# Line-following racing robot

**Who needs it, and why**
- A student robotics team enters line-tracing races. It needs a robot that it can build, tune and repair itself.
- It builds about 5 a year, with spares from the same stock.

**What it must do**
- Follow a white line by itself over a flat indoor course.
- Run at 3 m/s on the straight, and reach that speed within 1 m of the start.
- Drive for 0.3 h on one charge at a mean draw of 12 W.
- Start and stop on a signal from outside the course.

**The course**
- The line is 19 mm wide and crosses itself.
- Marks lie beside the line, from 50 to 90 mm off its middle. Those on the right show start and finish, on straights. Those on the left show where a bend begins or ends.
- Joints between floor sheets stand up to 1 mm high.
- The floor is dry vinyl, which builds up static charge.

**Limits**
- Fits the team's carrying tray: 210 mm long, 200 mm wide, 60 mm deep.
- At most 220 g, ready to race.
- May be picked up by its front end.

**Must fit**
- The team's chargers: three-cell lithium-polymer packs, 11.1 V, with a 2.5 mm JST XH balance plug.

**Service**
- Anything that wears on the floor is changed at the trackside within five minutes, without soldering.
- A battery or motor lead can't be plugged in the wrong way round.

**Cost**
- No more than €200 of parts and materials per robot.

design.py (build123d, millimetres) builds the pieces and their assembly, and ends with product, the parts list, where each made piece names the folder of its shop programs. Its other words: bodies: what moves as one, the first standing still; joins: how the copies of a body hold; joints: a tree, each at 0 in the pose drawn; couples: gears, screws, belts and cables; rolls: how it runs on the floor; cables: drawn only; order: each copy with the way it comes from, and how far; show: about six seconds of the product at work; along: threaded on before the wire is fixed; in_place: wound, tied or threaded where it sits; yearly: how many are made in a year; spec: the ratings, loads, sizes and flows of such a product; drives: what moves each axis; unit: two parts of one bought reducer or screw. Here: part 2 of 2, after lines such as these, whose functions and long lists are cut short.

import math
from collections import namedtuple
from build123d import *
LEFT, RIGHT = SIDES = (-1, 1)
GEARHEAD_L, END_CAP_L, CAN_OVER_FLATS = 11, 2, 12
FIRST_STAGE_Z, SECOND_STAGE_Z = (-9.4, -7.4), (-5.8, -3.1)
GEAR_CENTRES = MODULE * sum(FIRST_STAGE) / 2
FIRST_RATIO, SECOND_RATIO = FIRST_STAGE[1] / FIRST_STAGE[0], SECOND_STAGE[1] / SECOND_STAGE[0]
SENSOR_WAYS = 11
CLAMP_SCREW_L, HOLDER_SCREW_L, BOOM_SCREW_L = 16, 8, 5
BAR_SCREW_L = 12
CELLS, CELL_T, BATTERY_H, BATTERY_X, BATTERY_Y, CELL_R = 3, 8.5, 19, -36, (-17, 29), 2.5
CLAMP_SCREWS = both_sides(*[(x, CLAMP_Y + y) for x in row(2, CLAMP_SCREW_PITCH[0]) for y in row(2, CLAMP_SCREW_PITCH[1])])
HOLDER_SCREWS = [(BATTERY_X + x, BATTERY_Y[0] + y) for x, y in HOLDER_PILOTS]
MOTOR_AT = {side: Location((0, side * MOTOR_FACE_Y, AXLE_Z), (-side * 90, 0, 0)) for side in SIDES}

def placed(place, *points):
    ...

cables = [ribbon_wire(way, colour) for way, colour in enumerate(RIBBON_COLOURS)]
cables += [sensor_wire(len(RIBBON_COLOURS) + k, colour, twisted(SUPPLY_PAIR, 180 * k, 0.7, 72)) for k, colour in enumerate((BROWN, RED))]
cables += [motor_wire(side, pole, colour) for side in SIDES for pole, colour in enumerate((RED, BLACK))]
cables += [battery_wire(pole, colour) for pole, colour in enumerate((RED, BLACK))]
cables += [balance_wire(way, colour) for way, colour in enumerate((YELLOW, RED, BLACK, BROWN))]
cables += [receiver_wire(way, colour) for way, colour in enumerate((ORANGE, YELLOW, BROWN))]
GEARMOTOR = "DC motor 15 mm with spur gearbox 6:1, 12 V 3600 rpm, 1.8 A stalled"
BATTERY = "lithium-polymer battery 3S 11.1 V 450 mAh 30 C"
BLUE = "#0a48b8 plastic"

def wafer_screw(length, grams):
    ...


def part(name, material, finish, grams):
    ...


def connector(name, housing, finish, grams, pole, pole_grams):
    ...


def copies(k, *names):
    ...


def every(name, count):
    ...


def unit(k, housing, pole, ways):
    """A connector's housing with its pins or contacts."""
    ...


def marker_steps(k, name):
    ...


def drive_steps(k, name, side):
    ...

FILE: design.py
def wheel_steps(k, name, side):
    return [{"group": f"{name} wheel", "steps": [{"put": copies(k, "Hub")}, {"put": copies(k, "Tyre"), "from": [0, side, 0], "travel": 50}]},
            {"put": [f"@{name} wheel"], "from": [0, side, 0], "travel": 15},
            {"put": copies(k, "Set screw"), "from": [1, 0, 0], "travel": 15}]


DRIVES = ((1, "left", LEFT), (2, "right", RIGHT))
BAR_HEADER_PINS, SENSOR_HEADER_PINS, LEAD_PINS = every("Bar pin", SENSOR_WAYS), every("Sensor pin", SENSOR_WAYS), every("Lead pin", 4)
POWER_PINS = every("Power pin", 2)
PIVOTS = {"wheel": (0, 0, 0), "gear": (0, GEAR_CENTRES, FIRST_STAGE_Z[1]), "rotor": (0, 0, -GEARHEAD_L)}
UP, DOWN = [0, 0, 1], [0, 0, -1]

product = {
    "name": "Line-following racing robot",
    "yearly": 5,
    "pieces": {
        "Main board": {"folder": "main_board", "material": "FR4", "finish": "#14327e plastic"},
        "Sensor bar": {"folder": "sensor_bar", "material": "FR4", "finish": "#c02a22 plastic"},
        "Marker arm": {"folder": "marker_arm", "material": "FR4", "finish": "#1e2026 plastic"},
        "Marker sensor": {"folder": "marker_sensor", "material": "FR4", "finish": "#c02a22 plastic"},
        "Boom": {"folder": "boom", "material": "PETG", "finish": "#b09420 plastic"},
        "Left skid": {"folder": "left_skid", "material": "PETG", "finish": BLUE},
        "Right skid": {"folder": "right_skid", "material": "PETG", "finish": BLUE},
        "Motor clamp": {"folder": "motor_clamp", "material": "PETG", "finish": BLUE},
        "Battery holder": {"folder": "battery_holder", "material": "PETG", "finish": "black plastic"},
        "Hub": {"folder": "hub", "material": "aluminium 6061-T6", "finish": "aluminium"},
        "Tyre": {"folder": "tyre", "material": "silicone", "finish": "#fa5a14 plastic"},
        "Set screw": part("ISO4026 M3x6 with nylon patch", "steel", "zinc steel", 0.3),
        "Gearhead": part(GEARMOTOR, "steel", "chrome", 5.2),
        "Output bush": part(GEARMOTOR, "sintered bronze", "bronze", 0.3),
        "Tail bush": part(GEARMOTOR, "sintered bronze", "bronze", 0.05),
        "Output shaft": part(GEARMOTOR, "steel", "steel", 1.4),
        "Compound gear": part(GEARMOTOR, "steel", "steel", 0.5),
        "Motor can": part(GEARMOTOR, "steel", "zinc steel", 4.8),
        "Magnet": part(GEARMOTOR, "ferrite", "dark grey paint", 1.5),
        "Rotor": part(GEARMOTOR, "steel", "copper", 5),
        "Rotor bush": part(GEARMOTOR, "sintered bronze", "bronze", 0.1),
        "End cap": part(GEARMOTOR, "PA6", "black plastic", 0.7),
        "Battery": part(BATTERY, "aluminium laminate", "#c4c6c8 paint", 40),
        "Battery tab": part(BATTERY, "polyimide", "#c8a414 plastic", 0.2),
        "Battery strap": part("double-sided hook-and-loop tape 19 x 130, 0.8 thick", "fabric", "#24272c plastic", 0.8),
        "Start receiver": part("radio start and stop receiver module 3.3 V, in a sleeve", "PVC", "#cc3a3a plastic", 1),
        "Buzzer": part("magnetic buzzer 12 x 9.5, 5 V 30 mA", "PBT-GF30", "black plastic", 1.6),
        **connector("pin header 2x3, 2.54 mm", "Arm header", "black plastic", 0.1, "Arm pin", 0.02),
        **connector("pin header 1x3, 2.54 mm", "Marker header", "#d8c81e plastic", 0.05, "Marker pin", 0.02),
        **connector("raised right-angle pin header 1x11, 2.54 mm", "Bar header", "black plastic", 0.2, "Bar pin", 0.05),
        **connector("pin header 1x11 with double spacer, 2.54 mm", "Sensor header", "black plastic", 0.4, "Sensor pin", 0.04),
        **connector("crimp plug 1x11, 2.54 mm", "Sensor plug", "#24272c plastic", 0.6, "Sensor contact", 0.06),
        **connector("Molex Nano-Fit pin header 1x2, series 105309, 2.5 mm, 3 A", "Lead header", "black plastic", 0.2, "Lead pin", 0.035),
        **connector("Molex Nano-Fit crimp plug 1x2, series 105307, 2.5 mm, 3 A", "Lead plug", "black plastic", 0.22, "Lead contact", 0.06),
        **connector("Molex Micro-Fit 3.0 pin header 1x2, 43650-0215, 5 A", "Power header", "black plastic", 0.25, "Power pin", 0.035),
        **connector("Molex Micro-Fit 3.0 crimp plug 1x2, 43645-0200, 5 A", "Power plug", "black plastic", 0.3, "Power contact", 0.08),
        **connector("JST XH crimp plug 1x4 with grip, 2.5 mm", "Balance plug", "#2a2d33 plastic", 0.7, "Balance contact", 0.06),
        "Clamp screw": wafer_screw(CLAMP_SCREW_L, 0.35),
        "Holder screw": wafer_screw(HOLDER_SCREW_L, 0.2),
        "Boom screw": wafer_screw(BOOM_SCREW_L, 0.15),
        "Bar screw": wafer_screw(BAR_SCREW_L, 0.3),
    },
    "bodies": {"chassis": ["Main board-1"],
               **{f"{name} wheel": copies(k, "Output shaft", "Hub", "Tyre", "Set screw") for k, name, side in DRIVES},
               **{f"{name} gear": copies(k, "Compound gear") for k, name, side in DRIVES},
               **{f"{name} rotor": copies(k, "Rotor") for k, name, side in DRIVES}},
    "joins": [*[["Battery strap-1", held, "tie"] for held in ("Battery-1", "Battery holder-1")],  # closed by its hooks and loops
              ["Power plug-1", "Power header-1", "snap"], *[[*copies(k, "Lead plug", "Lead header"), "snap"] for k, name, side in DRIVES],
              *[[tab, "Battery-1", "glue"] for tab in every("Battery tab", CELLS + 1)],  # taped down by the pack's maker
              *[[*copies(k, "Set screw", "Hub"), "glue"] for k, name, side in DRIVES],  # stands for the nylon patch's grip in the thread
              *[[*copies(k, "Tyre", "Hub"), "overmould"] for k, name, side in DRIVES],
              *[[*copies(k, "Motor clamp", "Motor can"), "clamp"] for k, name, side in DRIVES],
              *[[pin, "Sensor bar-1", "solder"] for pin in BAR_HEADER_PINS],
              *[[pin, "Main board-1", "solder"] for pin in ["Buzzer-1", *SENSOR_HEADER_PINS, *LEAD_PINS, *POWER_PINS, *every("Arm pin", 12)]],
              *[[pin, f"Marker arm-{k}", "solder"] for k, name, side in DRIVES for pin in unit(k, "Arm header", "Arm pin", 6)[1:]],
              *[[pin, board, "solder"] for k, name, side in DRIVES for board in copies(k, "Marker arm", "Marker sensor")
                for pin in unit(k, "Marker header", "Marker pin", 3)[1:]],
              *[[f"Marker header-{k}", pin, "press"] for k, name, side in DRIVES for pin in unit(k, "Marker header", "Marker pin", 3)[1:]],
              # Spring contacts that plug on and pull off by hand
              *[[socket, pin, "press"] for socket, pin in zip(every("Sensor contact", 2 * SENSOR_WAYS) + every("Lead contact", 4) + every("Power contact", 2),
                                                              BAR_HEADER_PINS + SENSOR_HEADER_PINS + LEAD_PINS + POWER_PINS)]],
    "joints": [{"name": f"{name} {what}", "type": "hinge", "on": "chassis", "moves": f"{name} {what}",
                "at": placed(MOTOR_AT[side], at)[0], "axis": [0, -1, 0]} for k, name, side in DRIVES for what, at in PIVOTS.items()],
    "couples": [couple for k, name, side in DRIVES for couple in (
        {"follows": f"{name} gear", "drive": f"{name} wheel", "ratio": -SECOND_RATIO,
         "between": copies(k, "Compound gear", "Output shaft"), "unit": True},
        {"follows": f"{name} rotor", "drive": f"{name} gear", "ratio": -FIRST_RATIO,
         "between": copies(k, "Rotor", "Compound gear"), "unit": True})],
    "drives": [{"joint": f"{name} wheel", "by": copies(k, "Motor can", "Rotor"), "rated": 0.012, "peak": 0.035, "speed": 20000}
               for k, name, side in DRIVES],
    "rolls": {"along": [-1, 0, 0], "wheels": [[f"{name} wheel", f"Tyre-{k}"] for k, name, side in DRIVES]},
    "cables": cables,
    "order": [
        {"put": ["Main board-1"]},
        {"put": ["Buzzer-1", "Sensor header-1", *SENSOR_HEADER_PINS, *every("Lead header", 2), *LEAD_PINS, "Power header-1", *POWER_PINS,
                 *every("Arm header", 2), *every("Arm pin", 12)], "from": UP, "travel": 10},
        *[step for k, name, side in DRIVES for step in marker_steps(k, name)],
        *[step for k, name, side in DRIVES for step in drive_steps(k, name, side)],
        {"put": ["Battery holder-1"], "from": UP, "travel": 25},
        {"put": every("Clamp screw", len(CLAMP_SCREWS)) + every("Holder screw", len(HOLDER_SCREWS)), "from": DOWN, "travel": 20},
        *[step for k, name, side in DRIVES for step in wheel_steps(k, name, side)],
        {"group": "nose", "steps": [
            {"put": ["Sensor bar-1"]},
            {"put": ["Bar header-1", *BAR_HEADER_PINS], "from": UP, "travel": 10},
            {"put": ["Boom-1"], "from": UP, "travel": 12},
            {"put": ["Left skid-1"], "from": [0, LEFT, 0], "travel": 25},
            {"put": ["Right skid-1"], "from": [0, RIGHT, 0], "travel": 25},
            {"put": every("Bar screw", 2), "from": DOWN, "travel": 15}]},
        {"put": ["@nose"], "from": UP, "travel": 20},
        {"put": every("Boom screw", 2), "from": DOWN, "travel": 10},
        {"put": unit(1, "Sensor plug", "Sensor contact", SENSOR_WAYS), "from": [1, 0, 0], "travel": 10},
        {"put": unit(2, "Sensor plug", "Sensor contact", SENSOR_WAYS), "from": UP, "travel": 20},
        *[{"put": unit(k, "Lead plug", "Lead contact", 2), "from": UP, "travel": 20} for k, name, side in DRIVES],
        {"put": ["Start receiver-1"], "from": UP, "travel": 30},  # it stands on its three wires, which are soldered into the board
        {"put": ["Battery-1", *every("Battery tab", CELLS + 1)], "from": UP, "travel": 30},
        {"put": ["Battery strap-1"], "in_place": "threaded"},
        {"put": unit(1, "Balance plug", "Balance contact", CELLS + 1), "from": UP, "travel": 30},
        {"put": unit(1, "Power plug", "Power contact", 2), "from": UP, "travel": 20}],
    "show": [{"light": True, "seconds": 0.5},
             {"move": {"roll": 60}, "seconds": 1.5},
             {"move": {"roll": 400}, "seconds": 4}],
    "spec": {"size": [186, 180, None], "grams": 175, "volts": 11.1, "watts": 12, "run_hours": 0.3},
}
